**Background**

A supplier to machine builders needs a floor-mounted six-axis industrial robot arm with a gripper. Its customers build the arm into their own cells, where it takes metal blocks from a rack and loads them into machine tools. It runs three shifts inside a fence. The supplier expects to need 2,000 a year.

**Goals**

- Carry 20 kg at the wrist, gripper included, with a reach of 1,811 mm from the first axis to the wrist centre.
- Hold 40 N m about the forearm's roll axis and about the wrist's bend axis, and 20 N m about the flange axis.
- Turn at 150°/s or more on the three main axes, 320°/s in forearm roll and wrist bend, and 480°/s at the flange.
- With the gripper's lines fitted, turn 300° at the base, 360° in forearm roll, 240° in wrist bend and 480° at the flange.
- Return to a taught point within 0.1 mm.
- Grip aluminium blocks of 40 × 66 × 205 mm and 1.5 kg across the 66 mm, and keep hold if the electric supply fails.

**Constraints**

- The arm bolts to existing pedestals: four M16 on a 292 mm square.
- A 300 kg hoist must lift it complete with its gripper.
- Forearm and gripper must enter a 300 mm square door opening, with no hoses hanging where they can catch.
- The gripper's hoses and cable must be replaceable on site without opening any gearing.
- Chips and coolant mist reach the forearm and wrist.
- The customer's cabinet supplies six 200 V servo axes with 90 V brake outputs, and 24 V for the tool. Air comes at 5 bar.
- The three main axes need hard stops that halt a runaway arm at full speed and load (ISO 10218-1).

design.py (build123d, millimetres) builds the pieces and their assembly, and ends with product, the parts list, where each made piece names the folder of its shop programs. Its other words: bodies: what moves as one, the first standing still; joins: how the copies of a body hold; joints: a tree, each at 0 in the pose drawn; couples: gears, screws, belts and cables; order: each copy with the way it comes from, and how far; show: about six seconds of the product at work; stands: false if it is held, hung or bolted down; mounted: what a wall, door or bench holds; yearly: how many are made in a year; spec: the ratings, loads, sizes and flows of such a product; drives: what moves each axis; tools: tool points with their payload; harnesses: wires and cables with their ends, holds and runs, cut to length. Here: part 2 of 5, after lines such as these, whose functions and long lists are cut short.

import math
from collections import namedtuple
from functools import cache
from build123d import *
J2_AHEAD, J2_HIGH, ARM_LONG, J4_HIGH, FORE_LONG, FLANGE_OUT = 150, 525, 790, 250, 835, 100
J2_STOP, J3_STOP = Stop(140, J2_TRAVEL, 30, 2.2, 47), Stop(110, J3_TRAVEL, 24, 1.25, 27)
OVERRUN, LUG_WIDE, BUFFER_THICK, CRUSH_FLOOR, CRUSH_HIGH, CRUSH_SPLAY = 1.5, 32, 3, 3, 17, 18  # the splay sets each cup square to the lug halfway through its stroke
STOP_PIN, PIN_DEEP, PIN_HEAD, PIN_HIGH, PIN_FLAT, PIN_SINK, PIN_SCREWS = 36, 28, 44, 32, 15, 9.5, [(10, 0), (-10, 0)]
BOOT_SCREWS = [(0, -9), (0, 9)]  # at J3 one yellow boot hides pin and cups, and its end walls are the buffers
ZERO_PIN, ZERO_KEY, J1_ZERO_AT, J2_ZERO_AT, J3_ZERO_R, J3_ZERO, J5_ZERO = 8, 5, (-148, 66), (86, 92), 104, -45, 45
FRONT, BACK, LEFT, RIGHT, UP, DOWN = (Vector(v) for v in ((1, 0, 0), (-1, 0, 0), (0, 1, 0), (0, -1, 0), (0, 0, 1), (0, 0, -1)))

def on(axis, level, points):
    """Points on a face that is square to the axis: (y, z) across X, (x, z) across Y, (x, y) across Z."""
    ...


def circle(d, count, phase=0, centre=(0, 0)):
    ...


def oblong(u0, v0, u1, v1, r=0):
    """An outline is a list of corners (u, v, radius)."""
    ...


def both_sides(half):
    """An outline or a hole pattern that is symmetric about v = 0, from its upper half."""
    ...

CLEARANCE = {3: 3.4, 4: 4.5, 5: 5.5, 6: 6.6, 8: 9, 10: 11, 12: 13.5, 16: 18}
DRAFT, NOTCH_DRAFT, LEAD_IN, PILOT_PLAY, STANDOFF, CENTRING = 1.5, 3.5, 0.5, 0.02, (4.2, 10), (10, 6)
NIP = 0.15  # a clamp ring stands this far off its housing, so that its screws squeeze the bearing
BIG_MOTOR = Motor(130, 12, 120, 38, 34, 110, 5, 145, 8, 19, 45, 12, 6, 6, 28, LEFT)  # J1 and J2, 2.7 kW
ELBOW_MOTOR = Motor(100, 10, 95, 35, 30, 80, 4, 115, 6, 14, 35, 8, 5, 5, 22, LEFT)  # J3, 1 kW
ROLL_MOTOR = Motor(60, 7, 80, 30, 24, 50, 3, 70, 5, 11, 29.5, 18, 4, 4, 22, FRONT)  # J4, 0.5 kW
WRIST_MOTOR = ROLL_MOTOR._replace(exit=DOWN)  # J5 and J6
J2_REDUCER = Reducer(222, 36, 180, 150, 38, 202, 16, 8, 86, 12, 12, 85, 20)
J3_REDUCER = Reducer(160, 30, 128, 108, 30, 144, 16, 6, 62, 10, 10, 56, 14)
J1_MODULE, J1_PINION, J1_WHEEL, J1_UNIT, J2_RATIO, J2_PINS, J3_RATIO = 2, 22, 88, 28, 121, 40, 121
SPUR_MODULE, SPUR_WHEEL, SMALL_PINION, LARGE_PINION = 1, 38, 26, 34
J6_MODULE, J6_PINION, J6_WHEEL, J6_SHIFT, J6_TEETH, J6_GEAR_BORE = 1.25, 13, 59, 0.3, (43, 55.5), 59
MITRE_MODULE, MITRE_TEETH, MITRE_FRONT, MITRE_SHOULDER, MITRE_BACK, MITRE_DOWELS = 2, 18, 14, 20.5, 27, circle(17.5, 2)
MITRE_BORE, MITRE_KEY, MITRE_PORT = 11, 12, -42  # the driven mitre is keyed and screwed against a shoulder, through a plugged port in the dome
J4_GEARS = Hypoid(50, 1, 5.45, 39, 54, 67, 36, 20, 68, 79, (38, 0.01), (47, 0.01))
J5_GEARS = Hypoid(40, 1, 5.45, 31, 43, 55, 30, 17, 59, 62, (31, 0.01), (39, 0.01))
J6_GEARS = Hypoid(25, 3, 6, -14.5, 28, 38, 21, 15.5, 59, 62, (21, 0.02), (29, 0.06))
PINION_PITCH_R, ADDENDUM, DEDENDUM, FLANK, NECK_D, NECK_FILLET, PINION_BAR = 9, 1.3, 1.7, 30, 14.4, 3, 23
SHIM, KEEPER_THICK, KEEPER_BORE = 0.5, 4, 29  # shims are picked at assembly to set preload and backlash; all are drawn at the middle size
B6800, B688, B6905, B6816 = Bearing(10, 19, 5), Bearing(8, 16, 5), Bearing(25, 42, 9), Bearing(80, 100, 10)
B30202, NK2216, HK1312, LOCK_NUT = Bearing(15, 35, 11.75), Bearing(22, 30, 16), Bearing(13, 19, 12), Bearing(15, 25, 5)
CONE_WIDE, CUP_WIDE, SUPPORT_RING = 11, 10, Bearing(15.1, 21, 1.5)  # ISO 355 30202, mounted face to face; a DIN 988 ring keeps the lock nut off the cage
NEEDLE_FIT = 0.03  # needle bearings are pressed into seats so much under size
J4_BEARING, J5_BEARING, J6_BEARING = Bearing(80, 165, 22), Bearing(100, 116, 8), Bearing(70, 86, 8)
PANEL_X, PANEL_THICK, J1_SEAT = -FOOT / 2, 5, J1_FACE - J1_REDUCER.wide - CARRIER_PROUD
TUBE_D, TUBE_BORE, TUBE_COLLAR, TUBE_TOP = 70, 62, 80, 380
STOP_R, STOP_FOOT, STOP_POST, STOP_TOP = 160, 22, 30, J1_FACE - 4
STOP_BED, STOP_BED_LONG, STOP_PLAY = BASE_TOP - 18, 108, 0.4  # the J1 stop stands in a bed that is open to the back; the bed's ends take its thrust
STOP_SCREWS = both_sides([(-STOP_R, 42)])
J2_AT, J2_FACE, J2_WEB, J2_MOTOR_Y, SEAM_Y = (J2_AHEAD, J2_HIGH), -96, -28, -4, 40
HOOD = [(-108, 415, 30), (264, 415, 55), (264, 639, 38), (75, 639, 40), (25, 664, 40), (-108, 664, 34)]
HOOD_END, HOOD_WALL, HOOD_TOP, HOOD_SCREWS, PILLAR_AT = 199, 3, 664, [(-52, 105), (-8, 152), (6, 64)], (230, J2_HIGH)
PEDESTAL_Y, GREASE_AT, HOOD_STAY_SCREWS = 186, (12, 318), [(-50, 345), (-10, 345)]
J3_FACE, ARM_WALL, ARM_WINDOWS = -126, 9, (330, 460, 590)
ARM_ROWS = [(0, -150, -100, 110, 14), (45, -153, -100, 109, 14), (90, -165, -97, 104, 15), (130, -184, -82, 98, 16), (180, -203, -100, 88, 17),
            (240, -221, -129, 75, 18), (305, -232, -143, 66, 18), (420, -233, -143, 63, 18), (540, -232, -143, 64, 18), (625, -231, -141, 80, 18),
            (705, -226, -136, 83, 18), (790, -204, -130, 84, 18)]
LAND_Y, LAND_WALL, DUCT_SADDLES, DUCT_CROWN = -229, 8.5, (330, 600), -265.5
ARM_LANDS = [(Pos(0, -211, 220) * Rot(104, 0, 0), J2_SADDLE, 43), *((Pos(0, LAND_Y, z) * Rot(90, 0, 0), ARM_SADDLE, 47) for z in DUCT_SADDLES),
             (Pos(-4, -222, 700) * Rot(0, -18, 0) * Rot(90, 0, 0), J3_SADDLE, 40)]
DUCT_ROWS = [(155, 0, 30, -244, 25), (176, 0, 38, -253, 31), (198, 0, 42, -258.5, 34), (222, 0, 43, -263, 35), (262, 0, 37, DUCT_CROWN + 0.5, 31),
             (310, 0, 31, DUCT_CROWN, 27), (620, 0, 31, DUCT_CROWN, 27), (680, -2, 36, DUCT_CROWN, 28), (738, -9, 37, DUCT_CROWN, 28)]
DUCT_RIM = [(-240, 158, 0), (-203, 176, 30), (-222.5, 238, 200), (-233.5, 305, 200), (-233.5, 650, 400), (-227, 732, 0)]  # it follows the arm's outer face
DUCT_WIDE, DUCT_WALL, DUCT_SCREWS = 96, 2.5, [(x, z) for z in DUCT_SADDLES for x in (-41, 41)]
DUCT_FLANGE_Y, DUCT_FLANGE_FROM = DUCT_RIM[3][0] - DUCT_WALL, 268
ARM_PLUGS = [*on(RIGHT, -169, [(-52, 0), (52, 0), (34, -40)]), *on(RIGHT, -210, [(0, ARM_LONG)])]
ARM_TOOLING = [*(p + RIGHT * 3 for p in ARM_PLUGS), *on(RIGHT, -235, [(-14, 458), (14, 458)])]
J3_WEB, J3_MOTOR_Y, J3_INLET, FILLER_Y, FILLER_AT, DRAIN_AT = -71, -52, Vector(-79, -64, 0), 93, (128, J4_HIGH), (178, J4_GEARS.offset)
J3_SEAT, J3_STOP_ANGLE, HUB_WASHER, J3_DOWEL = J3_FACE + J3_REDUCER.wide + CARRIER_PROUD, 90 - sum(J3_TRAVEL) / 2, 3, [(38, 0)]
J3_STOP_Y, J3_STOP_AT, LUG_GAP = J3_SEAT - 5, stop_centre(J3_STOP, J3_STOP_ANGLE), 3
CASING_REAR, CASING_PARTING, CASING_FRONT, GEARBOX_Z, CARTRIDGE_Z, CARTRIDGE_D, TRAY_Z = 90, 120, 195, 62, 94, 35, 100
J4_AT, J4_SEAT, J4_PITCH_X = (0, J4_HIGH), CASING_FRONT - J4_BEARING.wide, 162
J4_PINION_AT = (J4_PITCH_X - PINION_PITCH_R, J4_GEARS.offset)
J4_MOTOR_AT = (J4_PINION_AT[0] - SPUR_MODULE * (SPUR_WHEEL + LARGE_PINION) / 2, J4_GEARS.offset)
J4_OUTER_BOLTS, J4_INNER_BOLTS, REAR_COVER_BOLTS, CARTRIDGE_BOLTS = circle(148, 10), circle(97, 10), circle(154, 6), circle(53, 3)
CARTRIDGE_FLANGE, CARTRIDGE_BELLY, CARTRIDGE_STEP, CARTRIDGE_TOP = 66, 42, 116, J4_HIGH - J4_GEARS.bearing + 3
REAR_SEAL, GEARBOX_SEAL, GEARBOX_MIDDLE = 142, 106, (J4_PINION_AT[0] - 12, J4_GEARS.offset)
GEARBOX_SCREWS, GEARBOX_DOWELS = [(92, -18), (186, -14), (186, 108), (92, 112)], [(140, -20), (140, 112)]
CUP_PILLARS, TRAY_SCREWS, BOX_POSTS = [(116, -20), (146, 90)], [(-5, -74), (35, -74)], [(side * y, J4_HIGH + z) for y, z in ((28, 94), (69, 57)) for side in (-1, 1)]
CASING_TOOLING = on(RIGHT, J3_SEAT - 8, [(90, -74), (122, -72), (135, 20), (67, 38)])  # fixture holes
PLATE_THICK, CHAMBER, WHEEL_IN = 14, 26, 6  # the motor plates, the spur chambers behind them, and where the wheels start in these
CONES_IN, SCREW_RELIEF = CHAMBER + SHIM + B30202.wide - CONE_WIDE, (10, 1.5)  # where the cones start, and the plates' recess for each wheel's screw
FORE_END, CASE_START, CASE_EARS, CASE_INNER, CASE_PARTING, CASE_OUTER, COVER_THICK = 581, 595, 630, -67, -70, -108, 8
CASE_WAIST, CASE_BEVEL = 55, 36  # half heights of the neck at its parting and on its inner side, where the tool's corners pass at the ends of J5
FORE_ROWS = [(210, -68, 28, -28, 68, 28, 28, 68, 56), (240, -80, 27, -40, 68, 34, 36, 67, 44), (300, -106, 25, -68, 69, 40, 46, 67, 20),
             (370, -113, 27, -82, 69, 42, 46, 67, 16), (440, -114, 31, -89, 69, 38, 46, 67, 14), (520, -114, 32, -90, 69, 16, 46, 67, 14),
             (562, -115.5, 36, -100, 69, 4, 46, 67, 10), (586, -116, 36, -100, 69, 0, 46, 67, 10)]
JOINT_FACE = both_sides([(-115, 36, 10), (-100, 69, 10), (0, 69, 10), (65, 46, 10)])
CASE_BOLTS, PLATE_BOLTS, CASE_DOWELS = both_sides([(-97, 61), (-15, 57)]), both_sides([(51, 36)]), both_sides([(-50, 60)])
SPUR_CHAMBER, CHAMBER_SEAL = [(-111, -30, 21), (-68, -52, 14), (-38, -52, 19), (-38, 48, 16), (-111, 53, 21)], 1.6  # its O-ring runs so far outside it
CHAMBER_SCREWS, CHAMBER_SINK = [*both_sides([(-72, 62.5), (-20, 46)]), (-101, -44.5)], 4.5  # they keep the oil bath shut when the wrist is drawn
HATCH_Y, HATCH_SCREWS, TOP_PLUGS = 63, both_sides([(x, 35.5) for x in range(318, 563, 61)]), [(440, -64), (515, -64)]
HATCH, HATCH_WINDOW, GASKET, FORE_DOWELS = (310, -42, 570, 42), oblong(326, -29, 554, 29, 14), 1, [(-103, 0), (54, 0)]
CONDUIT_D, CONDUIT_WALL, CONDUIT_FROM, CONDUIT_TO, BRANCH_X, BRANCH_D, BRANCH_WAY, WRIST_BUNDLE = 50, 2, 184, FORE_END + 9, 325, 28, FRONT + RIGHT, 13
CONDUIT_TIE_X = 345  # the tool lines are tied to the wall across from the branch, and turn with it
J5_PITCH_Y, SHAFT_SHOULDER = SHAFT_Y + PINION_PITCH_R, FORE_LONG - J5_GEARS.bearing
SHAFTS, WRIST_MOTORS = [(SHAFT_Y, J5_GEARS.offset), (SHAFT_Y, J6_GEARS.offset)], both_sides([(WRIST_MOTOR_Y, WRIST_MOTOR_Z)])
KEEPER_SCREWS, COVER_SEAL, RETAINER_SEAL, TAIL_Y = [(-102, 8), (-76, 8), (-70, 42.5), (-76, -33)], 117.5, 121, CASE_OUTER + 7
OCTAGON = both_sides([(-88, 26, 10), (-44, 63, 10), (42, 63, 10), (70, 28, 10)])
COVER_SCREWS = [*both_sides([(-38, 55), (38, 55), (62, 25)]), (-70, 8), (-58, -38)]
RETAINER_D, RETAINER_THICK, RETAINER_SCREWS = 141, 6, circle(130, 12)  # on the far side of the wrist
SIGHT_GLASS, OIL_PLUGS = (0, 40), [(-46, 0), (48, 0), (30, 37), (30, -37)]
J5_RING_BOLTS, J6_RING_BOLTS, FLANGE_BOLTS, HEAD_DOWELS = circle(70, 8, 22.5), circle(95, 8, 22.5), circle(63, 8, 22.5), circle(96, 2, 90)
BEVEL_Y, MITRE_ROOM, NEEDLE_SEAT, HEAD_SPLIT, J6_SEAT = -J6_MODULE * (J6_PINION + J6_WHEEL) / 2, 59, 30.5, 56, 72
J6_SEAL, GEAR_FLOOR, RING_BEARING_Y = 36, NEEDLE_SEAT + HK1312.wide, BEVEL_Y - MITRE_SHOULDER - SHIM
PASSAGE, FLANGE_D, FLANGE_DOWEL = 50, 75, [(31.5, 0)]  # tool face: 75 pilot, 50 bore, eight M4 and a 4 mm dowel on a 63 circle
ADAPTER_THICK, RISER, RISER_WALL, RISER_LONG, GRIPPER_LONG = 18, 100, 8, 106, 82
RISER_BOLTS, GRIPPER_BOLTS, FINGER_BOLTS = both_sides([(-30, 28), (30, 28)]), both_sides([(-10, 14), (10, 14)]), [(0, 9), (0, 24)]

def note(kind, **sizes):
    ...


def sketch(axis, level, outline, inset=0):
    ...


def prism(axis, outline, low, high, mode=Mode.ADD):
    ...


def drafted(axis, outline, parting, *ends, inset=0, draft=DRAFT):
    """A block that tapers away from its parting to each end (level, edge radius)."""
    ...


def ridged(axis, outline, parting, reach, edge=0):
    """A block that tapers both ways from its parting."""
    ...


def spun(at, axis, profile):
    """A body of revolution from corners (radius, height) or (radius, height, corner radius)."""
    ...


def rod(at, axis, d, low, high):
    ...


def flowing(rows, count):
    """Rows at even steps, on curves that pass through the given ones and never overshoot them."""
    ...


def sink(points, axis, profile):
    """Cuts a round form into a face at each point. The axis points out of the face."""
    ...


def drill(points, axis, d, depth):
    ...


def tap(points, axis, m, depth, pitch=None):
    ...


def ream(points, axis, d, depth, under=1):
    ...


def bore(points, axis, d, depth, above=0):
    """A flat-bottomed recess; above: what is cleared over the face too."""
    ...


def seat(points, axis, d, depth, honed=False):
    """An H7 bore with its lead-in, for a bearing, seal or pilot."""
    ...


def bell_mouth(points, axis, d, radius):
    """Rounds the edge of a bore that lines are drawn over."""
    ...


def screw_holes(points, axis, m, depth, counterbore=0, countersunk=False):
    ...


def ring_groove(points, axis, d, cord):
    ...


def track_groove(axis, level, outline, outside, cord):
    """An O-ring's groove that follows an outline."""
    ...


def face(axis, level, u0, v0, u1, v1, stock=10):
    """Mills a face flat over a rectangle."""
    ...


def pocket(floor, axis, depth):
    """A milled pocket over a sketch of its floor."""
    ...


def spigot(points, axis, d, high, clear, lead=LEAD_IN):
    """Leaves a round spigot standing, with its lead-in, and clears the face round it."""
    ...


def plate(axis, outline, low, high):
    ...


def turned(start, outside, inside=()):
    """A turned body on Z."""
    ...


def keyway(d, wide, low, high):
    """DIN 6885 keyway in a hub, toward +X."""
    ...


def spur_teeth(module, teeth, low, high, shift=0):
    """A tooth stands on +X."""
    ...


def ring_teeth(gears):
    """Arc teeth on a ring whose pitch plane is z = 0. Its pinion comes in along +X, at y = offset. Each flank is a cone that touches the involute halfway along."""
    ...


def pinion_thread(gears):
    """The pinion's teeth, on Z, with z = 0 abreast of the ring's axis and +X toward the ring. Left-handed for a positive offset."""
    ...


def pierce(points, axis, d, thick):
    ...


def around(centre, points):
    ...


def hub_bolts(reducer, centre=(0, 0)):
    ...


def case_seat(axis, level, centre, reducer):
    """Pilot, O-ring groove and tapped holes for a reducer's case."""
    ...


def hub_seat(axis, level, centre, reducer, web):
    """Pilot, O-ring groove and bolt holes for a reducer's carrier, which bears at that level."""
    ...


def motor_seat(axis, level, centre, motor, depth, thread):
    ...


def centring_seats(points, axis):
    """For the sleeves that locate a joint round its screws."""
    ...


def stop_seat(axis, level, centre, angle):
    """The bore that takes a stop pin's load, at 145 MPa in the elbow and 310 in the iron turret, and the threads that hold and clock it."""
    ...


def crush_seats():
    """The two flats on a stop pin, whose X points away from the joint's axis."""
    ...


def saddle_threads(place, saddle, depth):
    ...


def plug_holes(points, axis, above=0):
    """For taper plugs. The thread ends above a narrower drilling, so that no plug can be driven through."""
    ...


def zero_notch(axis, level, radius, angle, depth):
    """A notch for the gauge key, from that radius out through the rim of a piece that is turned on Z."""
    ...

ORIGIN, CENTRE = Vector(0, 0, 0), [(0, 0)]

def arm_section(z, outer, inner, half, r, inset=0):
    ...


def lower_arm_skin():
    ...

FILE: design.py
@cache
def lower_arm_room():
    with BuildPart() as room:
        loft([arm_section(*row, inset=ARM_WALL) for row in flowing(ARM_ROWS, 28) if 110 < row[0] < 710])
        add(rod(ORIGIN, RIGHT, 2 * (J2_STOP.radius + 30), 60, 107), mode=Mode.SUBTRACT)  # thickens the wall under the J2 lug
        prism(LEFT, oblong(-52, ARM_LONG - J3_STOP.radius - 36, 52, ARM_LONG, 12), J3_FACE - 33, J3_FACE, Mode.SUBTRACT)  # thickens the wall under the J3 lug
        for place, saddle, half in ARM_LANDS:  # the wall follows each land inward
            add(place * Solid.extrude(sketch(UP, -LAND_WALL, oblong(-half - 3, -17, half + 3, 17, 8)), UP * 20), mode=Mode.SUBTRACT)
            extrude(place * sketch(UP, 0, oblong(-half, -13, half, 13, 5)), 14, dir=Plane(place).z_dir)
        add([rod((0, 0, z), RIGHT, 46, 120, 170) for z in ARM_WINDOWS])
        add(spun(ORIGIN, RIGHT, [(0, 80), (77, 80), (77, 119, 4), (104, 119, 8), (104, 146, 8), (84, 149, 10), (76, 158, 5), (0, 164)]))
        add(spun((0, 0, ARM_LONG), RIGHT, [(0, 110), (55, 110), (55, 146, 4), (77, 146, 8), (77, 195, 7), (16, 200, 3), (13, 194, 3), (0, 194)]))
        add([spun(p, LEFT, [(0, 0), (14, 0), (12, 19, 3), (0, 19)]) for p in ARM_PLUGS[:-1]], mode=Mode.SUBTRACT)  # bosses behind the J2 grease plugs
    return room.part


def make_lower_arm():
    with BuildPart() as arm:
        add(lower_arm_skin())
        add(lower_arm_room(), mode=Mode.SUBTRACT)
        drill(ARM_TOOLING, RIGHT, CLEARANCE[6], 24)
        ream(on(LEFT, J2_FACE, [J2_ZERO_AT]), LEFT, ZERO_PIN, 71)
        ream(on(LEFT, J3_STOP_Y - LUG_GAP, [(0, ARM_LONG - J3_ZERO_R)]), LEFT, ZERO_PIN, 10, under=0)
        bore(on(LEFT, J2_FACE, CENTRE), LEFT, 234, 0, above=18)
        case_seat(LEFT, J2_FACE, (0, 0), J2_REDUCER)
        bore(on(LEFT, J3_FACE, [(0, ARM_LONG)]), LEFT, 180, 0, above=8)
        case_seat(LEFT, J3_FACE, (0, ARM_LONG), J3_REDUCER)
        for place, saddle, half in ARM_LANDS:
            saddle_threads(place, saddle, LAND_WALL + 2.5)
        tap(on(RIGHT, LAND_Y, DUCT_SCREWS), RIGHT, 4, LAND_WALL + 2.5)
        plug_holes(ARM_PLUGS, RIGHT, above=3)
    return arm.part


def casing_head(side, top, shoulder, flat, r):
    half = [(flat, top, r), (side, shoulder, r), (side + 0.1, -40, r), (flat + 4, -side, r)]
    return around(J4_AT, [*half, *((-y, z, r) for y, z, r in reversed(half))])


def casing_plan(rear, front, right, left, right_r, left_r):
    return [(CASING_PARTING, right, 0), (front, right + 3, right_r), (front, left - 3, left_r), (CASING_PARTING, left, 0), (rear, left - 2, 16), (rear, right + 2, 16)]


def haunch_plan(right, front):
    return [(CASING_PARTING, right, 0), (144, right + 1.5, 20), (184, front, 14), (184, 0, 8), (CASING_PARTING, 2, 0), (86, 1, 8), (86, right + 1, 10)]


# The cheek runs into the gearbox, neck and head as a closed box: height, its right side, and that side at the front
HAUNCH = [(90, -90, -54), (99, -90, -54), (170, -44, -30)]
GEARBOX_PLAN, PLATE_PLAN = casing_plan(76, 204, -92, 130, 56, 30), [(80, -33, 13), (200, -33, 13), (200, 125, 27), (80, 125, 13)]
CHEEK = [(-79, -79, 78), (CASING_PARTING, -84, 0), (138, -83, 3), (149, 95, 6), (CASING_PARTING, 97, 0), (56, 95, 0), (50, TRAY_Z + 3, 0), (-20, TRAY_Z + 3, 0), (-79, 40, 70)]


@cache
def elbow_casing_skin():
    with BuildPart() as skin:
        loft([sketch(FRONT, CASING_REAR - 3, casing_head(94, 108, 39, 41, 12)), sketch(FRONT, CASING_PARTING, casing_head(96, 110, 40, 42, 12)),
              sketch(FRONT, 152, casing_head(95, 109, 39.5, 41.5, 12)), sketch(FRONT, CASING_FRONT + 3, casing_head(88, 88, 36, 35, 40))], ruled=True)
        neck = casing_plan(96, 192, -32, 92, 44, 44)
        loft([sketch(UP, z, plan) for z, plan in ((GEARBOX_Z - 3, GEARBOX_PLAN), (96, GEARBOX_PLAN), (116, neck), (150, neck), (205, casing_plan(96, 186, -32, 84, 44, 44)))], ruled=True)
        prism(UP, oblong(60, -100, 215, -38), GEARBOX_Z - 5, GEARBOX_Z + 0.5, Mode.SUBTRACT)  # only the motor plate's land has stock
        with BuildPart() as cheek:
            prism(LEFT, CHEEK, J3_SEAT - 8, J3_MOTOR_Y + 4)
            prism(UP, [(-90, -100, 0), (CASING_PARTING, -100, 0), (CASING_PARTING, -96, 0), (160, -95, 0), (160, -49, 0), (CASING_PARTING, -48, 0), (CASING_PARTING, -40, 0), (-90, -40, 0)],
                  -100, 120, Mode.INTERSECT)
        loft([sketch(UP, z, haunch_plan(right, front)) for z, right, front in HAUNCH], ruled=True)
    return skin.part


@cache
def elbow_casing_room():
    with BuildPart() as room:
        add(spun((0, 0, J4_HIGH), FRONT, [(0, 80), (65, 80), (65, 108), (80, 112, 6), (80, 142, 6), (65, 150), (65, 177), (78, 177), (78, 205), (0, 205)]))
        prism(UP, around(J4_PINION_AT, oblong(-60, -36, 36, 36, 28)), GEARBOX_Z - 8, CARTRIDGE_Z - 3)
        add(rod((*J4_PINION_AT, 0), UP, CARTRIDGE_D - 6, GEARBOX_Z, 160))
        prism(UP, [(106, -21, 8), (154, -21, 12), (154, 5, 8), (126, 9, 10), (126, 67, 10), (144, 70, 4), (144, 80, 4), (106, 80, 8)], CARTRIDGE_Z + 8, 160)
        add(drafted(FRONT, [(-46, 77, 6), (14, 77, 4), (14, 90, 4), (-6, 90, 4), (-6, 148, 6), (-42, 148, 8), (-72, 104, 8)], CASING_PARTING, (100, 3), (152, 3)))
        prism(UP, oblong(106, 20, 124, 58, 8), GEARBOX_Z, CARTRIDGE_Z + 10)
        add(rod(ORIGIN, RIGHT, 72, 40, -J3_WEB - 3))
        prism(LEFT, oblong(66, -64, 126, 30, 16), J3_SEAT + 4, -40)
    return room.part


def make_elbow_casing():
    with BuildPart() as casing:
        add(elbow_casing_skin())
        add(elbow_casing_room(), mode=Mode.SUBTRACT)
        drill(CASING_TOOLING, RIGHT, CLEARANCE[6], 50)
        plug_holes([J3_INLET], BACK)  # grease inlet
        drill([J3_INLET], BACK, 6, 45)
        # J4 bore
        face(FRONT, CASING_FRONT, -110, 150, 110, 350)
        seat(on(FRONT, CASING_FRONT, [J4_AT]), FRONT, J4_BEARING.outside + PILOT_PLAY, J4_BEARING.wide)
        bore(on(FRONT, J4_SEAT, [J4_AT]), FRONT, 137, 28)
        tap(on(FRONT, J4_SEAT, around(J4_AT, J4_OUTER_BOLTS)), FRONT, 5, 13)
        face(BACK, CASING_REAR, -120, 145, 120, 370)
        seat(on(BACK, CASING_REAR, [J4_AT]), BACK, 137, 22)
        ring_groove(on(BACK, CASING_REAR, [J4_AT]), BACK, REAR_SEAL, 1.5)
        tap(on(BACK, CASING_REAR, [*around(J4_AT, REAR_COVER_BOLTS), *BOX_POSTS]), BACK, 5, 12)
        # J3 hub
        face(RIGHT, J3_SEAT - 5, -90, -90, 170, 110)
        hub_seat(RIGHT, J3_SEAT, (0, 0), J3_REDUCER, J3_WEB - J3_SEAT + 3)
        ream(on(RIGHT, J3_SEAT, J3_DOWEL), RIGHT, 8, 12)
        stop_seat(RIGHT, J3_STOP_Y, J3_STOP_AT, J3_STOP_ANGLE)
        ream(on(RIGHT, J3_STOP_Y, circle(2 * J3_ZERO_R, 1, -90 - J3_ZERO)), RIGHT, ZERO_PIN, 47)
        bore(on(RIGHT, J3_SEAT, CENTRE), RIGHT, 32, J3_WEB - J3_SEAT + 4)
        face(LEFT, J3_MOTOR_Y, -90, -95, 60, 115, stock=5)
        motor_seat(LEFT, J3_MOTOR_Y, (0, 0), ELBOW_MOTOR, J3_MOTOR_Y - J3_WEB, 13)
        bore(on(LEFT, FILLER_Y, [FILLER_AT]), LEFT, 22, 0, above=5)  # oil filler
        tap(on(LEFT, FILLER_Y, [FILLER_AT]), LEFT, 10, 17)
        # pinion cartridge and motor plate
        face(DOWN, GEARBOX_Z, 30, -40, 215, 135, stock=4)
        ring_groove(on(DOWN, GEARBOX_Z, [GEARBOX_MIDDLE]), DOWN, GEARBOX_SEAL, 1.5)
        bore(on(DOWN, CARTRIDGE_Z - 3, [J4_PINION_AT]), DOWN, CARTRIDGE_FLANGE + 3, 3)
        bore(on(DOWN, CARTRIDGE_Z, [J4_PINION_AT]), DOWN, CARTRIDGE_BELLY + 0.5, CARTRIDGE_STEP + 1 - CARTRIDGE_Z)
        seat(on(DOWN, CARTRIDGE_STEP + 1, [J4_PINION_AT]), DOWN, CARTRIDGE_D, CARTRIDGE_TOP - CARTRIDGE_STEP - 0.5)
        bore(on(DOWN, CARTRIDGE_TOP + 0.5, [J4_PINION_AT]), DOWN, 24, 43)
        tap(on(DOWN, CARTRIDGE_Z, around(J4_PINION_AT, CARTRIDGE_BOLTS)), DOWN, 5, 12)
        tap(on(DOWN, GEARBOX_Z, GEARBOX_SCREWS), DOWN, 6, 14)
        ream(on(DOWN, GEARBOX_Z, GEARBOX_DOWELS), DOWN, 5, 8)
        face(UP, TRAY_Z, -30, -130, 58, -20, stock=4)
        tap(on(UP, TRAY_Z, TRAY_SCREWS), UP, 8, 16)
    return casing.part


def fore_section(x, right, low, right_top, high, left_top, side, left, r, inset=0):
    return sketch(FRONT, x, both_sides([(right, 0, 0), (right + 0.8, low, r), (right_top, high, r), (left_top, high, r), (left - 1.4, side, r), (left, 0, 0)]), inset)


@cache
def forearm_skin():
    with BuildPart() as skin:
        loft([fore_section(*row) for row in flowing(FORE_ROWS, 18)])
        add(spun(ORIGIN, FRONT, [(0, 180), (58, 180), (58, 208), (66, 209.5), (66, 214), (0, 214)]))
        add(ridged(UP, oblong(CASING_FRONT - 8.5, -130, FORE_END + 4, 80), 0, 80), mode=Mode.INTERSECT)
    return skin.part


@cache
def forearm_room():
    with BuildPart() as room:
        loft([fore_section(*row, inset=5.5) for row in flowing(FORE_ROWS, 18) if 225 < row[0] < 570])
        prism(LEFT, oblong(292, -70, 575, 70), 56, 70, Mode.SUBTRACT)  # land for the hatch's screws
        prism(LEFT, oblong(350, -21, 575, 21), -120, -106, Mode.SUBTRACT)  # keeps the wall behind the name-plate recess
        prism(LEFT, HATCH_WINDOW, 40, 75)
        add(spun(ORIGIN, FRONT, [(0, 180), (22, 180), (22, 204), (40, 234), (0, 234)]))  # the cone leads the conduit in
        prism(FRONT, both_sides([(-90, 62.5, 7), (-26, 62.5, 6), (-26, 51.5, 4), (26, 51.5, 10), (42, 28, 10)]), 545, 590)
    return room.part


def make_forearm():
    with BuildPart() as forearm:
        add(forearm_skin())
        add(forearm_room(), mode=Mode.SUBTRACT)
        tap(on(UP, 69, TOP_PLUGS), UP, 5, 8)
        face(LEFT, HATCH_Y, HATCH[0] - 6, -80, 600, 80)
        tap(on(LEFT, HATCH_Y, HATCH_SCREWS), LEFT, 4, 9)
        pocket(sketch(LEFT, 63, oblong(CASING_FRONT + 10, -ZERO_KEY / 2, CASING_FRONT + 26, ZERO_KEY / 2, 2.2)), LEFT, 6)  # J4 zero notch
        face(FRONT, FORE_END, -125, -75, 75, 75)
        tap(on(FRONT, FORE_END, CASE_BOLTS + PLATE_BOLTS), FRONT, 5, 13)
        ream(on(FRONT, FORE_END, FORE_DOWELS), FRONT, 8, 13)
        face(BACK, CASING_FRONT - 5, -65, -65, 65, 65)
        spigot(on(BACK, CASING_FRONT - 5, CENTRE), BACK, J4_BEARING.bore - PILOT_PLAY, 5, 120)
        spigot(on(BACK, CASING_FRONT, CENTRE), BACK, 110, 14, 150)  # the lip seal's track
        seat(on(BACK, CASING_FRONT - 5, CENTRE), BACK, 62, 7)
        bore(on(BACK, CASING_FRONT + 2, CENTRE), BACK, CONDUIT_D + 0.4, 16)
        tap(on(BACK, CASING_FRONT, J4_INNER_BOLTS), BACK, 5, 16)
        pocket(sketch(RIGHT, -111.5, oblong(372, -15, 562, 15, 7)), RIGHT, 5)  # name-plate recess
    return forearm.part


def neck_section(x, inner, outer=-110, ridge=61, edge=59.5):
    return sketch(FRONT, x, both_sides([(outer, 48, 14), (CASE_PARTING, ridge, 0), (inner, edge, 4)]))


@cache
def wrist_case_skin():
    with BuildPart() as skin:
        add(drafted(LEFT, oblong(CASE_START - 4, -70, CASE_EARS + 3, 70, 4), CASE_PARTING, (-115, 0), (-6, 0)))
        prism(FRONT, both_sides([(-120, 25, 0), (-97, 75.5, 0), (0, 75.5, 0), (0, 50, 0), (-27, 36, 12)]), CASE_START - 10, CASE_EARS + 10, Mode.INTERSECT)
        loft([neck_section(CASE_EARS - 6, -29, -113), neck_section(665, -52, -111), *(neck_section(x, -63, ridge=CASE_WAIST, edge=CASE_BEVEL) for x in (715, 795))], ruled=True)
        add(drafted(LEFT, around((FORE_LONG, 0), OCTAGON), CASE_PARTING, (CASE_OUTER - 3, 0), (CASE_INNER + 5, 0), inset=-1))
        rim = RETAINER_D / 2
        add(spun((FORE_LONG, CASE_PARTING, 0), RIGHT, [(0, -7.5), (rim - 0.3, -7.5), (rim, 0), (rim - 0.3, 8, 6), (60, 22), (0, 22)]))  # flange for the retainer's screws
    return skin.part


@cache
def wrist_case_room():
    with BuildPart() as room:
        add(rod((FORE_LONG, 0, 0), RIGHT, 104, 55, 118))
        add([rod(p, FRONT, 23, CASE_START, SHAFT_SHOULDER + 30) for p in on(FRONT, 0, SHAFTS)])
        prism(FRONT, [(-106, -28, 12), (-70, -46, 12), (-43, -46, 12), (-43, 42, 12), (-106, 47, 18)], CASE_START - 8, CASE_START + CHAMBER - 3)
    return room.part


def make_wrist_case():
    centre = (FORE_LONG, 0)
    with BuildPart() as case:
        add(wrist_case_skin())
        add(wrist_case_room(), mode=Mode.SUBTRACT)
        face(LEFT, CASE_INNER - NIP, FORE_LONG - 92, -100, FORE_LONG + 78, 100)
        seat(on(LEFT, CASE_INNER - NIP, [centre]), LEFT, J5_BEARING.outside, J5_BEARING.wide - NIP)
        ring_groove(on(LEFT, CASE_INNER, [centre]), LEFT, RETAINER_SEAL, 1.5)
        tap(on(LEFT, CASE_INNER - NIP, around(centre, RETAINER_SCREWS)), LEFT, 4, 7.2)
        face(RIGHT, CASE_OUTER, FORE_LONG - 90, -100, FORE_LONG + 78, 100)
        seat(on(RIGHT, CASE_OUTER, [centre]), RIGHT, 112, 34)
        ring_groove(on(RIGHT, CASE_OUTER, [centre]), RIGHT, COVER_SEAL, 1.5)
        tap(on(RIGHT, CASE_OUTER, around(centre, COVER_SCREWS)), RIGHT, 5, 11)
        for y, z in CASE_BOLTS:  # scallops for the bolts' heads
            out = RIGHT if y < CASE_PARTING else LEFT
            pocket(sketch(out, y - 5.5 * out.Y, oblong(CASE_EARS, math.copysign(abs(z) - 9, z), CASE_EARS + 14, math.copysign(80, z), 4.5)), out, 24)
        # spur chamber and the two pinion bores
        face(BACK, CASE_START, -120, -75, 0, 75)
        pocket(sketch(BACK, CASE_START + CHAMBER, SPUR_CHAMBER), BACK, CHAMBER)
        thrust, needles = CASE_START + CHAMBER + SHIM + 2 * B30202.wide, SHAFT_SHOULDER - NK2216.wide - 2
        seat(on(BACK, CASE_START + CHAMBER, SHAFTS), BACK, B30202.outside, SHIM + 2 * B30202.wide)
        bore(on(BACK, thrust, SHAFTS), BACK, NK2216.outside + 2 * LEAD_IN, needles - thrust)
        seat(on(BACK, needles, SHAFTS), BACK, NK2216.outside - NEEDLE_FIT, SHAFT_SHOULDER - needles, honed=True)
        bore(on(BACK, SHAFT_SHOULDER, SHAFTS), BACK, 24, 34)
        tap(on(BACK, CASE_START + CHAMBER, KEEPER_SCREWS), BACK, 5, 10)
        screw_holes(on(BACK, CASE_START, CASE_BOLTS), BACK, 5, CASE_EARS - CASE_START)
        ream(on(BACK, CASE_START, CASE_DOWELS), BACK, 5, 8)
        tap(on(BACK, CASE_START, CHAMBER_SCREWS), BACK, 4, 12)
    return case.part


@cache
def tilting_housing_skin():
    with BuildPart() as skin:
        add(spun(ORIGIN, RIGHT, [(0, 19.5), (34, 23, 8), (51, 50, 10), (55, 61), (55, 75), (0, 75)]))
        add(spun(ORIGIN, FRONT, [(0, 22.5), (40, 26, 6), (59, 38, 8), (59, HEAD_SPLIT + 8), (0, HEAD_SPLIT + 8)]))
        add(ridged(UP, [(14, -58.5, 7), (54, -58.5, 10), (54, -30, 7), (14, -34, 7)], 0, 33, 5))
        add(ridged(UP, oblong(-70, CASE_INNER - 3.5, HEAD_SPLIT + 3.5, 70), 0, 70), mode=Mode.INTERSECT)
    return skin.part


@cache
def tilting_housing_room():
    return Compound([rod(ORIGIN, FRONT, 42, 18, 70), rod(ORIGIN, RIGHT, 40, 32, 80)])


def make_tilting_housing():
    shaft = [(BEVEL_Y, 0)]
    with BuildPart() as housing:
        add(tilting_housing_skin())
        add(tilting_housing_room(), mode=Mode.SUBTRACT)
        face(RIGHT, CASE_INNER, -60, -60, 60, 60)
        spigot(on(RIGHT, CASE_INNER, CENTRE), RIGHT, 105, 7, 130)
        seat(on(RIGHT, CASE_INNER, CENTRE), RIGHT, MITRE_ROOM, 34)
        bore(on(RIGHT, CASE_INNER + 34, CENTRE), RIGHT, 48, 4.5)
        bore(on(RIGHT, CASE_INNER + 38.5, CENTRE), RIGHT, 42, 3.7)
        tap(on(RIGHT, CASE_INNER, J5_RING_BOLTS), RIGHT, 5, 14)
        face(FRONT, HEAD_SPLIT, -65, -65, 65, 65)
        bore(on(FRONT, HEAD_SPLIT, shaft), FRONT, 22, HEAD_SPLIT - GEAR_FLOOR)
        bore(on(FRONT, HEAD_SPLIT, CENTRE), FRONT, 78, HEAD_SPLIT - GEAR_FLOOR)
        seat(on(FRONT, GEAR_FLOOR, CENTRE), FRONT, 63, GEAR_FLOOR - J6_SEAL + 2)
        bore(on(FRONT, J6_SEAL - 2, CENTRE), FRONT, 54, 10.5)
        seat(on(FRONT, GEAR_FLOOR, shaft), FRONT, HK1312.outside - NEEDLE_FIT, HK1312.wide)
        bore(on(FRONT, NEEDLE_SEAT, shaft), FRONT, HK1312.bore + 2, 4)
        tap(on(FRONT, HEAD_SPLIT, J6_RING_BOLTS), FRONT, 4, 11)
        ream(on(FRONT, HEAD_SPLIT, HEAD_DOWELS), FRONT, 4, 6)
        bore(on(BACK, MITRE_PORT, shaft), BACK, 16, 0, above=12)  # port for the mitre's screw
        tap(on(BACK, MITRE_PORT, shaft), BACK, 10, 17)
    return housing.part


# ================================================================ moulded covers
def hood_body(wall=0):
    return drafted(LEFT, HOOD, SEAM_Y + 2, (HOOD_END - wall, 22 - wall), inset=wall)


def hood_notch():
    return drafted(LEFT, oblong(-86, 390, 86, 450, 12), SEAM_Y + 2, (PEDESTAL_Y + 6, 0), draft=NOTCH_DRAFT)


HOOD_ROOF = Vector(0, math.sin(math.radians(DRAFT)), math.cos(math.radians(DRAFT)))


def hood_roof(y, under=0):
    return HOOD_TOP - under - (y - SEAM_Y - 2) * math.tan(math.radians(DRAFT))


HOOD_ROOF_SCREWS = [Vector(x, y, hood_roof(y)) for x, y in HOOD_SCREWS]


def make_shoulder_cover():
    with BuildPart() as cover:
        add(hood_body())
        add(hood_body(HOOD_WALL), mode=Mode.SUBTRACT)
        add(hood_notch(), mode=Mode.SUBTRACT)  # round the J1 motor
        screw_holes(HOOD_ROOF_SCREWS, HOOD_ROOF, 6, HOOD_WALL)
        screw_holes(on(LEFT, HOOD_END, [PILLAR_AT]), LEFT, 6, HOOD_WALL)
    return cover.part


J4_MOTOR_Z, CUP_TOP, CUP_WALL, CUP_PILLAR = GEARBOX_Z - PLATE_THICK, GEARBOX_Z - 0.5, 2.5, 140
CUP_END = J4_MOTOR_Z - CUP_PILLAR - CUP_WALL
# height, rear, front, right side, left side, radius at the right front corner
CUP_ROWS = [(CUP_TOP, 76, 204, -93, 129, 55), (34, 76.5, 203.5, -92.5, 128.5, 55), (-18, 77.5, 174, -91.5, 118, 30), (CUP_END, 79, 170, -90, 114, 30)]


def cup_body(wall=0):
    with BuildPart() as cup:
        loft([sketch(UP, max(z, CUP_END + wall), [(rear, right, 16), (front, right, r), (front, left, 30), (rear, left, 16)], wall) for z, rear, front, right, left, r in CUP_ROWS], ruled=True)
        fillet(cup.faces().sort_by(Axis.Z)[0].edges(), 12 - wall)
    return cup.part


def cup_notches():
    """One takes the casing's cheek, whose face the cover carries on; the motor's plugs pass the other."""
    return [drafted(UP, outline, CUP_TOP + 1, (floor, 0), draft=NOTCH_DRAFT)
            for outline, floor in ((oblong(50, -120, 148, -37), -85), (around((J4_MOTOR_AT[0], 0), oblong(-21, 85, 21, 150)), -82))]


def make_j4_motor_cover():
    """Wraps the motor plate, and makes one body with the gearbox above it and the cheek beside it."""
    with BuildPart() as cover:
        add(cup_body())
        add(cup_body(CUP_WALL), mode=Mode.SUBTRACT)
        add(cup_notches(), mode=Mode.SUBTRACT)
        screw_holes(on(DOWN, CUP_END, CUP_PILLARS), DOWN, 5, CUP_WALL)
    return cover.part

def duct_arch(wall=0):
    def section(z, x, half, crown, r):
        return sketch(UP, z, [(x - half - 3, -185 + 2 * wall, 0), (x - half + 2, crown, r), (x + half - 2, crown, r), (x + half + 3, -185 + 2 * wall, 0)], wall)

    with BuildPart() as arch:
        loft([section(*row) for row in flowing(DUCT_ROWS, 25)])
    return arch.part


def duct_side(*beyond):
    """What lies outside the cable cover's rim, up to the given corners."""
    return Solid.extrude(sketch(FRONT, -DUCT_WIDE, [*DUCT_RIM, *beyond]), FRONT * 2 * DUCT_WIDE)


@cache
def duct_body():
    """It ends below in a round tongue, under which the sleeve swings."""
    low, high, half = DUCT_RIM[0][1], DUCT_RIM[-1][1], DUCT_WIDE / 2
    with BuildPart() as body:
        prism(LEFT, [(-half, DUCT_FLANGE_FROM, 8), (0, DUCT_FLANGE_FROM - 40, 0), (half, DUCT_FLANGE_FROM, 8), (half, high, 0), (-half - 6, high, 0), (-half, high - 80, 200)], -240, -190)
        add(Pos(0, -DUCT_WALL, 0) * duct_side((-280, high, 0), (-280, low, 0)), mode=Mode.SUBTRACT)
        flange = [f for f in body.faces() if f.normal_at().Y < -0.9]
        add(duct_arch())
        fillet([e for e in body.edges(Select.NEW) if any(f.distance_to(e @ 0.5) < 0.01 for f in flange)], DUCT_WALL * 0.8)
        add(duct_side((-280, high, 0), (-280, low, 0)), mode=Mode.INTERSECT)
        outline = [(-half - 3, low + 5, 46), (half + 3, low + 5, 46), (half + 3, high - 1, 18), (-half - 12, high - 1, 12)]
        add(drafted(RIGHT, outline, -200, (-280, 0), draft=NOTCH_DRAFT), mode=Mode.INTERSECT)
    return body.part


def duct_feet():
    return [spun(p, RIGHT, [(0, 0), (4.5, 0), (4.7, LAND_Y - DUCT_FLANGE_Y - 1), (0, LAND_Y - DUCT_FLANGE_Y - 1)]) for p in on(RIGHT, LAND_Y, DUCT_SCREWS)]


def make_arm_cable_cover():
    with BuildPart() as cover:
        add(duct_body())
        add(duct_arch(DUCT_WALL), mode=Mode.SUBTRACT)
        add(duct_feet())
        pierce(on(RIGHT, DUCT_FLANGE_Y, DUCT_SCREWS), RIGHT, CLEARANCE[4], LAND_Y - DUCT_FLANGE_Y)
    return cover.part


BOOT_RIM = 0.5


def boot_body(wall=0):
    """It lies as the stop pin does, and its end walls lie on the mouths of the cups."""
    end, half = Rot(0, 0, 90 + CRUSH_SPLAY) * Pos(PIN_FLAT + J3_STOP.long + BUFFER_THICK + 0.5, 0), J3_STOP.cup / 2 + BUFFER_THICK + 2
    outer, inner = ((*tuple((end * Pos(0, y)).position)[:2], 5) for y in (-half, half))
    return drafted(UP, both_sides([(30, 0, 26), outer, inner, (-25.5, 0, 90)]), BOOT_RIM, (PIN_HIGH + BUFFER_THICK - wall, 0 if wall else 4), inset=wall, draft=1)


def make_j3_stop_boot():
    """Polyurethane, 92 Shore A. It is renewed with the cups."""
    with BuildPart() as boot:
        add(boot_body())
        add(boot_body(BUFFER_THICK), mode=Mode.SUBTRACT)
        pierce(on(UP, PIN_HIGH + BUFFER_THICK, BOOT_SCREWS), UP, CLEARANCE[4], BUFFER_THICK)
    return boot.part


# ================================================================ gears, shafts and rings
def make_cable_tube():
    with BuildPart() as tube:
        turned(J1_SEAT - 8, [(TUBE_COLLAR + 0.08, J1_SEAT), (TUBE_D, TUBE_TOP, 1.5)], [(TUBE_BORE, TUBE_TOP, 1.5)])
    return tube.part


def make_centre_gear():
    with BuildPart() as gear:
        turned(0, [(J1_MODULE * (J1_WHEEL + 2), 16)], [(B6816.bore + PILOT_PLAY, 10), (112, 16)])
        screw_holes(on(UP, 10, circle(96, 6)), UP, 5, 10)
        spur_teeth(J1_MODULE, J1_WHEEL, 0, 16)
    return gear.part


def make_centre_spacer():
    with BuildPart() as ring:
        turned(0, [(86, 10.8)], [(B6816.bore + 0.1, 10.8)])
    return ring.part


def make_j1_pinion():
    motor = BIG_MOTOR
    with BuildPart() as pinion:
        turned(motor.collar, [(36, 38), (J1_MODULE * (J1_PINION + 2), 58)], [(motor.shaft + 0.02, motor.length + 0.5), (27, 58)])
        keyway(motor.shaft, motor.key, motor.collar, motor.length + 0.5)
        spur_teeth(J1_MODULE, J1_PINION, 38, 58)
    return pinion.part


def keyed_gear(teeth, wide):
    with BuildPart() as gear:
        turned(0, [(SPUR_MODULE * (teeth + 2), wide)], [(WRIST_MOTOR.shaft + 0.02, wide)])
        keyway(WRIST_MOTOR.shaft, WRIST_MOTOR.key, 0, wide)
        spur_teeth(SPUR_MODULE, teeth, 0, wide)
    return gear.part


@cache
def make_spur_wheel():
    return keyed_gear(SPUR_WHEEL, 12)


def make_small_motor_pinion():
    return keyed_gear(SMALL_PINION, 12)


@cache
def make_large_motor_pinion():
    return keyed_gear(LARGE_PINION, 12)


def pinion_shaft(gears, chamber):
    """A hypoid pinion on its drive shaft; chamber: from the ring's axis to the mouth of the spur chamber.

    Needles carry it close behind the teeth, and a pair of taper rollers under a lock nut takes the thrust. J5's neck bends with 220 MPa at the peak."""
    end, cones, neck = WHEEL_IN + 0.5 - chamber, CONES_IN - chamber, -gears.tip - gears.thread
    collar = cones + 2 * CONE_WIDE
    with BuildPart() as shaft:
        turned(end, [(WRIST_MOTOR.shaft, end + 11.5), (LOCK_NUT.bore, cones - 0.5), (13.5, cones + 1.5), (B30202.bore, collar), (20, collar + 4),
                     (PINION_BAR, -gears.bearing - NK2216.wide - 4), (NK2216.bore, neck - NECK_FILLET, 0.8), (2 * (PINION_PITCH_R + ADDENDUM), -gears.tip)])
        note("cove", d=NECK_D, low=-gears.shank, high=neck, radius=NECK_FILLET)
        sink([ORIGIN], UP, [(NECK_D / 2, -gears.shank, NECK_FILLET), (PINION_BAR, -gears.shank), (PINION_BAR, neck), (NECK_D / 2, neck, NECK_FILLET)])
        note("thread", d=LOCK_NUT.bore, pitch=1, low=end + 11.5, high=cones - 0.5, male=True, chucking=1)
        pinion_thread(gears)
        tap(on(DOWN, end, CENTRE), DOWN, 4, 9.5)
        pocket(sketch(FRONT, 3, oblong(-2, end + 1, 2, end + 11, 2)), FRONT, 2.5)
    return shaft.part


def make_j4_pinion_shaft():
    return pinion_shaft(J4_GEARS, J4_HIGH - GEARBOX_Z)


def make_j5_pinion_shaft():
    return pinion_shaft(J5_GEARS, FORE_LONG - CASE_START)


def make_j6_pinion_shaft():
    return pinion_shaft(J6_GEARS, FORE_LONG - CASE_START)


def make_j4_ring_gear():
    back = J4_PITCH_X - J4_SEAT + SHIM
    with BuildPart() as ring:
        turned(back - SHIM - 6, [(J4_BEARING.bore - PILOT_PLAY, back), (112, back + 1.5), (2 * J4_GEARS.outer, ADDENDUM)], [(65, -3), (2 * J4_GEARS.inner, ADDENDUM)])
        screw_holes(on(UP, -3, circle(97, 10, 90)), UP, 5, -3 - back, counterbore=4)
        ring_teeth(J4_GEARS)
    return ring.part


def make_j5_ring_gear():
    back = J5_PITCH_Y - CASE_INNER
    with BuildPart() as ring:
        turned(back - 4, [(MITRE_ROOM - PILOT_PLAY, back + SHIM), (J5_BEARING.bore, back + J5_BEARING.wide + SHIM), (105, back + 9.5), (2 * J5_GEARS.outer, ADDENDUM)],
               [(39.5, J5_PITCH_Y - RING_BEARING_Y), (B6905.outside, back + J5_BEARING.wide), (83, -2.5), (2 * J5_GEARS.inner, ADDENDUM)])
        screw_holes(on(UP, back + J5_BEARING.wide, J5_RING_BOLTS), UP, 5, J5_BEARING.wide, countersunk=True)
        ring_teeth(J5_GEARS)
    return ring.part


def make_j6_ring_gear():
    """The small ring, in one piece with the stub that carries the driving mitre gear."""
    apex, shoulder, tail = J5_PITCH_Y - BEVEL_Y, J5_PITCH_Y - RING_BEARING_Y + B6905.wide + SHIM, J5_PITCH_Y - TAIL_Y
    with BuildPart() as ring:
        turned(apex + MITRE_FRONT + 0.5, [(B6800.bore, shoulder), (30, shoulder + 0.8), (2 * J6_GEARS.outer, ADDENDUM), (12, tail), (B6800.bore, tail + B6800.wide)])
        spigot(on(UP, ADDENDUM, CENTRE), UP, 30, ADDENDUM + DEDENDUM + 0.1, 2 * J6_GEARS.inner, lead=0)
        ring_teeth(J6_GEARS)
        ream(on(DOWN, shoulder, MITRE_DOWELS), DOWN, 3.02, 4.5, under=0.5)
        tap(on(DOWN, apex + MITRE_FRONT + 0.5, CENTRE), DOWN, 4, 9.5)
    return ring.part


def make_bevel_shaft():
    end = MITRE_FRONT + 0.3
    with BuildPart() as shaft:
        turned(end, [(MITRE_BORE, MITRE_BACK), (HK1312.bore, J6_TEETH[0]), (J6_MODULE * (J6_PINION + 2 + 2 * J6_SHIFT), J6_TEETH[1]), (10.5, HEAD_SPLIT + 1 - SHIM),
                     (B688.bore, HEAD_SPLIT + 1 + B688.wide)])
        spur_teeth(J6_MODULE, J6_PINION, *J6_TEETH, J6_SHIFT)
        tap(on(DOWN, end, CENTRE), DOWN, 4, 9.5)
        pocket(sketch(FRONT, 3, oblong(-2, end - 3, 2, end + MITRE_KEY, 2)), FRONT, 2.5)
    return shaft.part


def make_j6_gear():
    with BuildPart() as gear:
        turned(J6_TEETH[0], [(J6_MODULE * (J6_WHEEL + 2 - 2 * J6_SHIFT), J6_TEETH[1])], [(J6_GEAR_BORE - 0.04, J6_TEETH[1])])
        keyway(J6_GEAR_BORE, 4, *J6_TEETH)
        spur_teeth(J6_MODULE, J6_WHEEL, *J6_TEETH, -J6_SHIFT)
    return gear.part


def make_tool_flange():
    with BuildPart() as flange:
        turned(J6_SEAL + 0.5, [(55, GEAR_FLOOR), (J6_GEAR_BORE, J6_TEETH[1]), (63, 65), (68, 70), (66, J6_SEAT + 0.5), (J6_BEARING.bore, J6_SEAT + J6_BEARING.wide), (FLANGE_D, FLANGE_OUT)],
               [(PASSAGE, FLANGE_OUT)])
        note("thread", d=68, pitch=1, low=65, high=70, male=True)
        tap(on(UP, FLANGE_OUT, FLANGE_BOLTS), UP, 4, 9)
        ream(on(UP, FLANGE_OUT, FLANGE_DOWEL), UP, 4, 6)
        pocket(sketch(FRONT, J6_GEAR_BORE / 2 - 2.5, oblong(-2, J6_TEETH[0] + 1, 2, J6_TEETH[0] + 11, 2)), FRONT, 2.5)
    return flange.part


def make_flange_nut():
    with BuildPart() as nut:
        turned(65.5, [(78, J6_SEAT, 1)], [(68, J6_SEAT)])
        note("thread", d=68, pitch=1, low=65.5, high=J6_SEAT, male=False)
        drill(on(DOWN, 65.5, circle(73, 4)), DOWN, 2.5, 3)  # for a pin spanner
    return nut.part


def make_pinion_cartridge():
    mouth, shoulder = GEARBOX_Z + CHAMBER, J4_HIGH - J4_GEARS.bearing
    with BuildPart() as cartridge:
        turned(mouth, [(CARTRIDGE_FLANGE, CARTRIDGE_Z), (CARTRIDGE_BELLY, CARTRIDGE_STEP), (CARTRIDGE_D - PILOT_PLAY, CARTRIDGE_TOP)],
               [(B30202.outside, mouth + SHIM + 2 * B30202.wide), (NK2216.outside + 0.7, shoulder - NK2216.wide - 2), (NK2216.outside - NEEDLE_FIT, shoulder), (26, CARTRIDGE_TOP)])
        screw_holes(on(DOWN, mouth, CARTRIDGE_BOLTS), DOWN, 5, 6)
    return cartridge.part


def make_j4_tube():
    with BuildPart() as tube:
        turned(CASING_REAR - 10, [(65, J4_PITCH_X + 3), (65.05, J4_SEAT + 6), (68, J4_SEAT + 9)], [(57, J4_SEAT + 9)])
    return tube.part


def make_j4_rear_cover():
    with BuildPart() as cover:
        turned(-6, [(137 - PILOT_PLAY, 0), (166, 6, 2)], [(85, 4), (68, 6)])
        screw_holes(on(UP, 6, REAR_COVER_BOLTS), UP, 5, 6)
    return cover.part


def flat_ring(inside, outside, thick, bolts, screw=5):
    with BuildPart() as ring:
        plate(UP, oblong(-outside / 2, -outside / 2, outside / 2, outside / 2, outside / 2), 0, thick)
        pierce(on(UP, thick, CENTRE), UP, inside, thick)
        pierce(on(UP, thick, bolts), UP, CLEARANCE[screw], thick)
    return ring.part


def make_j4_ring_shim():
    return flat_ring(J4_BEARING.bore + 0.5, 112, SHIM, J4_INNER_BOLTS)


def make_j5_hub_shim():
    return flat_ring(MITRE_ROOM + 0.5, J5_BEARING.bore - 1, SHIM, J5_RING_BOLTS)


def make_j4_bearing_keeper():
    return flat_ring(KEEPER_BORE, CARTRIDGE_FLANGE, KEEPER_THICK, CARTRIDGE_BOLTS)


def make_wrist_bearing_keeper():
    """Takes the thrust of the J5 and J6 pinions, 1,470 and 330 N at rated torque."""
    with BuildPart() as keeper:
        plate(UP, [(-109, -28, 19), (-76, -44, 5), (-64, -38, 4), (-64, 48.5, 4), (-109, 50, 19)], 0, KEEPER_THICK)
        pierce(on(UP, KEEPER_THICK, SHAFTS), UP, KEEPER_BORE, KEEPER_THICK)
        pierce(on(UP, KEEPER_THICK, KEEPER_SCREWS), UP, CLEARANCE[5], KEEPER_THICK)
    return keeper.part


def make_wear_ring():
    with BuildPart() as ring:
        turned(J6_SEAL - 12, [(53.9, J6_SEAL - 2), (62, J6_SEAL)], [(PASSAGE - 1, J6_SEAL)])
    return ring.part


def make_j3_hub_washer():
    """Spreads ten screws of 48 kN over the casting, at 165 MPa. Friction then holds 2,200 N m."""
    return flat_ring(34, ELBOW_MOTOR.pilot - 0.5, HUB_WASHER, hub_bolts(J3_REDUCER), J3_REDUCER.hub_screw)


@cache
def make_stop_pin():
    with BuildPart() as pin:
        turned(-PIN_DEEP, [(STOP_PIN - PILOT_PLAY, 0), (PIN_HEAD, PIN_HIGH)])
        for side in (1, -1):
            pocket(Rot(0, 0, side * (90 + CRUSH_SPLAY)) * sketch(UP, 1.5, oblong(PIN_FLAT, -28, PIN_FLAT + 20, 28, 9)), UP, PIN_HIGH - 1.5)
        screw_holes(on(UP, PIN_HIGH, PIN_SCREWS), UP, 6, PIN_DEEP + PIN_HIGH, counterbore=PIN_SINK)
        tap(on(UP, PIN_HIGH, BOOT_SCREWS), UP, 4, 6.5)
        for flat in crush_seats():
            tap([flat.origin], flat.z_dir, 6, 8.5)
    return pin.part


def crush_cup(stop):
    """The chamfered mouth starts the first fold."""
    with BuildPart() as cup:
        turned(0, [(stop.cup, stop.long)])
        seat([UP * stop.long], UP, stop.cup - 2 * stop.wall, stop.long - CRUSH_FLOOR)
        screw_holes([UP * CRUSH_FLOOR], UP, 6, CRUSH_FLOOR)
    return cup.part


@cache
def make_j2_crush_cup():
    return crush_cup(J2_STOP)


@cache
def make_j3_crush_cup():
    return crush_cup(J3_STOP)


def make_conduit():
    """Walls the tool lines' passage off from the wrist motors."""
    with BuildPart() as pipe:
        with BuildSketch(Plane.YZ.offset(CONDUIT_FROM)):
            Circle(CONDUIT_D / 2)
            Circle(CONDUIT_D / 2 - CONDUIT_WALL, mode=Mode.SUBTRACT)
        extrude(amount=CONDUIT_TO - CONDUIT_FROM)
        bore(on(RIGHT, -CONDUIT_D / 2 - 0.5, [(BRANCH_X, 0)]), RIGHT, BRANCH_D, 9)
        drill(on(LEFT, CONDUIT_D / 2, both_sides([(CONDUIT_TIE_X, 4)])), LEFT, 4, 4)  # for a cable tie; a dab of silicone shuts them
    return pipe.part


# ================================================================ rings, plates and covers that show
def make_j4_seal_ring():
    with BuildPart() as ring:
        turned(0, [(170, 13, 5)], [(130, 10), (113, 13)])
        screw_holes(on(UP, 13, J4_OUTER_BOLTS), UP, 5, 13, counterbore=6)
        zero_notch(UP, 13, 68, -90, 4)
    return ring.part


def make_flange_housing():
    shaft = [(BEVEL_Y, 0)]
    with BuildPart() as housing:
        turned(HEAD_SPLIT, [(118, J6_SEAT + 2, 2)], [(67, 64.5), (81, J6_SEAT), (105, J6_SEAT + 2)])
        seat(on(DOWN, HEAD_SPLIT, shaft), DOWN, B688.outside, 6)
        bore(on(DOWN, HEAD_SPLIT + 6, shaft), DOWN, 13, 1)
        screw_holes(on(DOWN, HEAD_SPLIT, J6_RING_BOLTS), DOWN, 4, J6_SEAT - HEAD_SPLIT)
        ream(on(DOWN, HEAD_SPLIT, HEAD_DOWELS), DOWN, 4.02, 7)
        zero_notch(UP, J6_SEAT + 2, 55, 180, 7)
    return housing.part


def make_j6_bearing_ring():
    with BuildPart() as ring:
        turned(J6_SEAT + NIP, [(105 - PILOT_PLAY, 97)], [(J6_BEARING.outside, J6_SEAT + J6_BEARING.wide), (81, 90), (85, 97)])
        screw_holes(on(UP, 97, J6_RING_BOLTS), UP, 4, 97 - J6_SEAT, counterbore=5)
        zero_notch(UP, 97, 47.5, -90, 4)
    return ring.part


def make_j5_retainer():
    """Twelve screws at 2 N m bed its rim on the case and clamp the bearing with about 10 kN all round; the peak moment lifts with 4.2."""
    with BuildPart() as retainer:
        turned(0, [(RETAINER_D, RETAINER_THICK)], [(111, 2), (115, RETAINER_THICK)])
        screw_holes(on(UP, RETAINER_THICK, RETAINER_SCREWS), UP, 4, RETAINER_THICK, countersunk=True)
        zero_notch(UP, RETAINER_THICK, 65, J5_ZERO, 3)
    return retainer.part


def make_wrist_cover():
    outer, inner = CASE_OUTER - COVER_THICK, TAIL_Y
    with BuildPart() as cover:
        plate(LEFT, OCTAGON, outer, inner)
        spigot(on(LEFT, inner, CENTRE), LEFT, 30, inner - CASE_OUTER - 3, 190)
        spigot(on(LEFT, CASE_OUTER + 3, CENTRE), LEFT, 112 - PILOT_PLAY, 3, 190)
        seat(on(LEFT, inner, CENTRE), LEFT, B6800.outside + PILOT_PLAY, B6800.wide + 1)  # the tail bearing floats on a wave spring
        screw_holes(on(RIGHT, outer, COVER_SCREWS), RIGHT, 5, COVER_THICK, counterbore=4)
        tap(on(RIGHT, outer, OIL_PLUGS), RIGHT, 8, 14)
        tap(on(RIGHT, outer, [SIGHT_GLASS]), RIGHT, 20, 14.5)
    return cover.part


def make_wrist_motor_plate():
    with BuildPart() as carrier:
        plate(FRONT, JOINT_FACE, FORE_END, CASE_START)
        ream(on(FRONT, CASE_START, CASE_DOWELS), FRONT, 5.02, 9)
        screw_holes(on(FRONT, CASE_START, CASE_BOLTS + PLATE_BOLTS), FRONT, 5, PLATE_THICK)
        bore(on(FRONT, CASE_START, CENTRE), FRONT, CONDUIT_D - 2 * CONDUIT_WALL, PLATE_THICK + 0.5)
        bell_mouth(on(FRONT, CASE_START, CENTRE), FRONT, CONDUIT_D - 2 * CONDUIT_WALL, 4)
        bore(on(FRONT, CASE_START, SHAFTS), FRONT, *SCREW_RELIEF)
        track_groove(FRONT, CASE_START, SPUR_CHAMBER, CHAMBER_SEAL, 1.5)
        for centre, teeth in zip(WRIST_MOTORS, (SMALL_PINION, LARGE_PINION)):
            bore(on(FRONT, CASE_START, [centre]), FRONT, SPUR_MODULE * (teeth + 4), PLATE_THICK + 0.5)
            motor_seat(BACK, FORE_END, centre, WRIST_MOTOR, 3.5, 10.3)
        screw_holes(on(BACK, FORE_END, CHAMBER_SCREWS), BACK, 4, PLATE_THICK, counterbore=CHAMBER_SINK)
        seat(on(BACK, FORE_END, CENTRE), BACK, CONDUIT_D + 0.15, CONDUIT_TO - FORE_END)
        ream(on(BACK, FORE_END, FORE_DOWELS), BACK, 8.02, 8)
    return carrier.part


def make_j4_motor_plate():
    with BuildPart() as carrier:
        plate(UP, PLATE_PLAN, J4_MOTOR_Z, GEARBOX_Z)
        ream(on(UP, GEARBOX_Z, GEARBOX_DOWELS), UP, 5.02, 9)
        bore(on(UP, GEARBOX_Z, [J4_MOTOR_AT]), UP, 38, PLATE_THICK + 0.5)
        bore(on(UP, GEARBOX_Z, [J4_PINION_AT]), UP, *SCREW_RELIEF)
        motor_seat(DOWN, J4_MOTOR_Z, J4_MOTOR_AT, ROLL_MOTOR, 3.5, 10.5)
        screw_holes(on(DOWN, J4_MOTOR_Z, GEARBOX_SCREWS), DOWN, 6, PLATE_THICK, counterbore=6.5)
        tap(on(DOWN, J4_MOTOR_Z, CUP_PILLARS), DOWN, 5, 9.5)
        tap(on(DOWN, J4_MOTOR_Z, [DRAIN_AT]), DOWN, 8, PLATE_THICK + 3)  # oil drain
    return carrier.part


def make_j1_stop():
    """In a runaway the soft post bends, and is then renewed. Dog, foot and screws bear more."""
    end, side = STOP_BED_LONG / 2 - STOP_PLAY, STOP_POST / 2
    half = [(end, 0, 0), (end, STOP_FOOT, 2), (side, STOP_FOOT, 5.5), (side, STOP_TOP - STOP_BED, 3)]
    with BuildPart() as stop:
        plate(FRONT, [*half, *((-y, z, r) for y, z, r in reversed(half))], -10, 10)
        screw_holes(on(DOWN, 0, [(0, y) for x, y in STOP_SCREWS]), DOWN, 12, STOP_FOOT)
    return stop.part


def make_tool_adapter():
    with BuildPart() as adapter:
        turned(-2.5, [(104, ADAPTER_THICK)], [(FLANGE_D + PILOT_PLAY, 0), (PASSAGE, ADAPTER_THICK)])
        screw_holes(on(UP, ADAPTER_THICK, FLANGE_BOLTS), UP, 4, ADAPTER_THICK, counterbore=5)
        tap(on(UP, ADAPTER_THICK, RISER_BOLTS), UP, 6, 15)
        centring_seats(on(UP, ADAPTER_THICK, RISER_BOLTS[::2]), UP)
        ream(on(DOWN, 0, FLANGE_DOWEL), DOWN, 4.02, 7)
        zero_notch(DOWN, -2.5, 47.5, 0, 4)
    return adapter.part
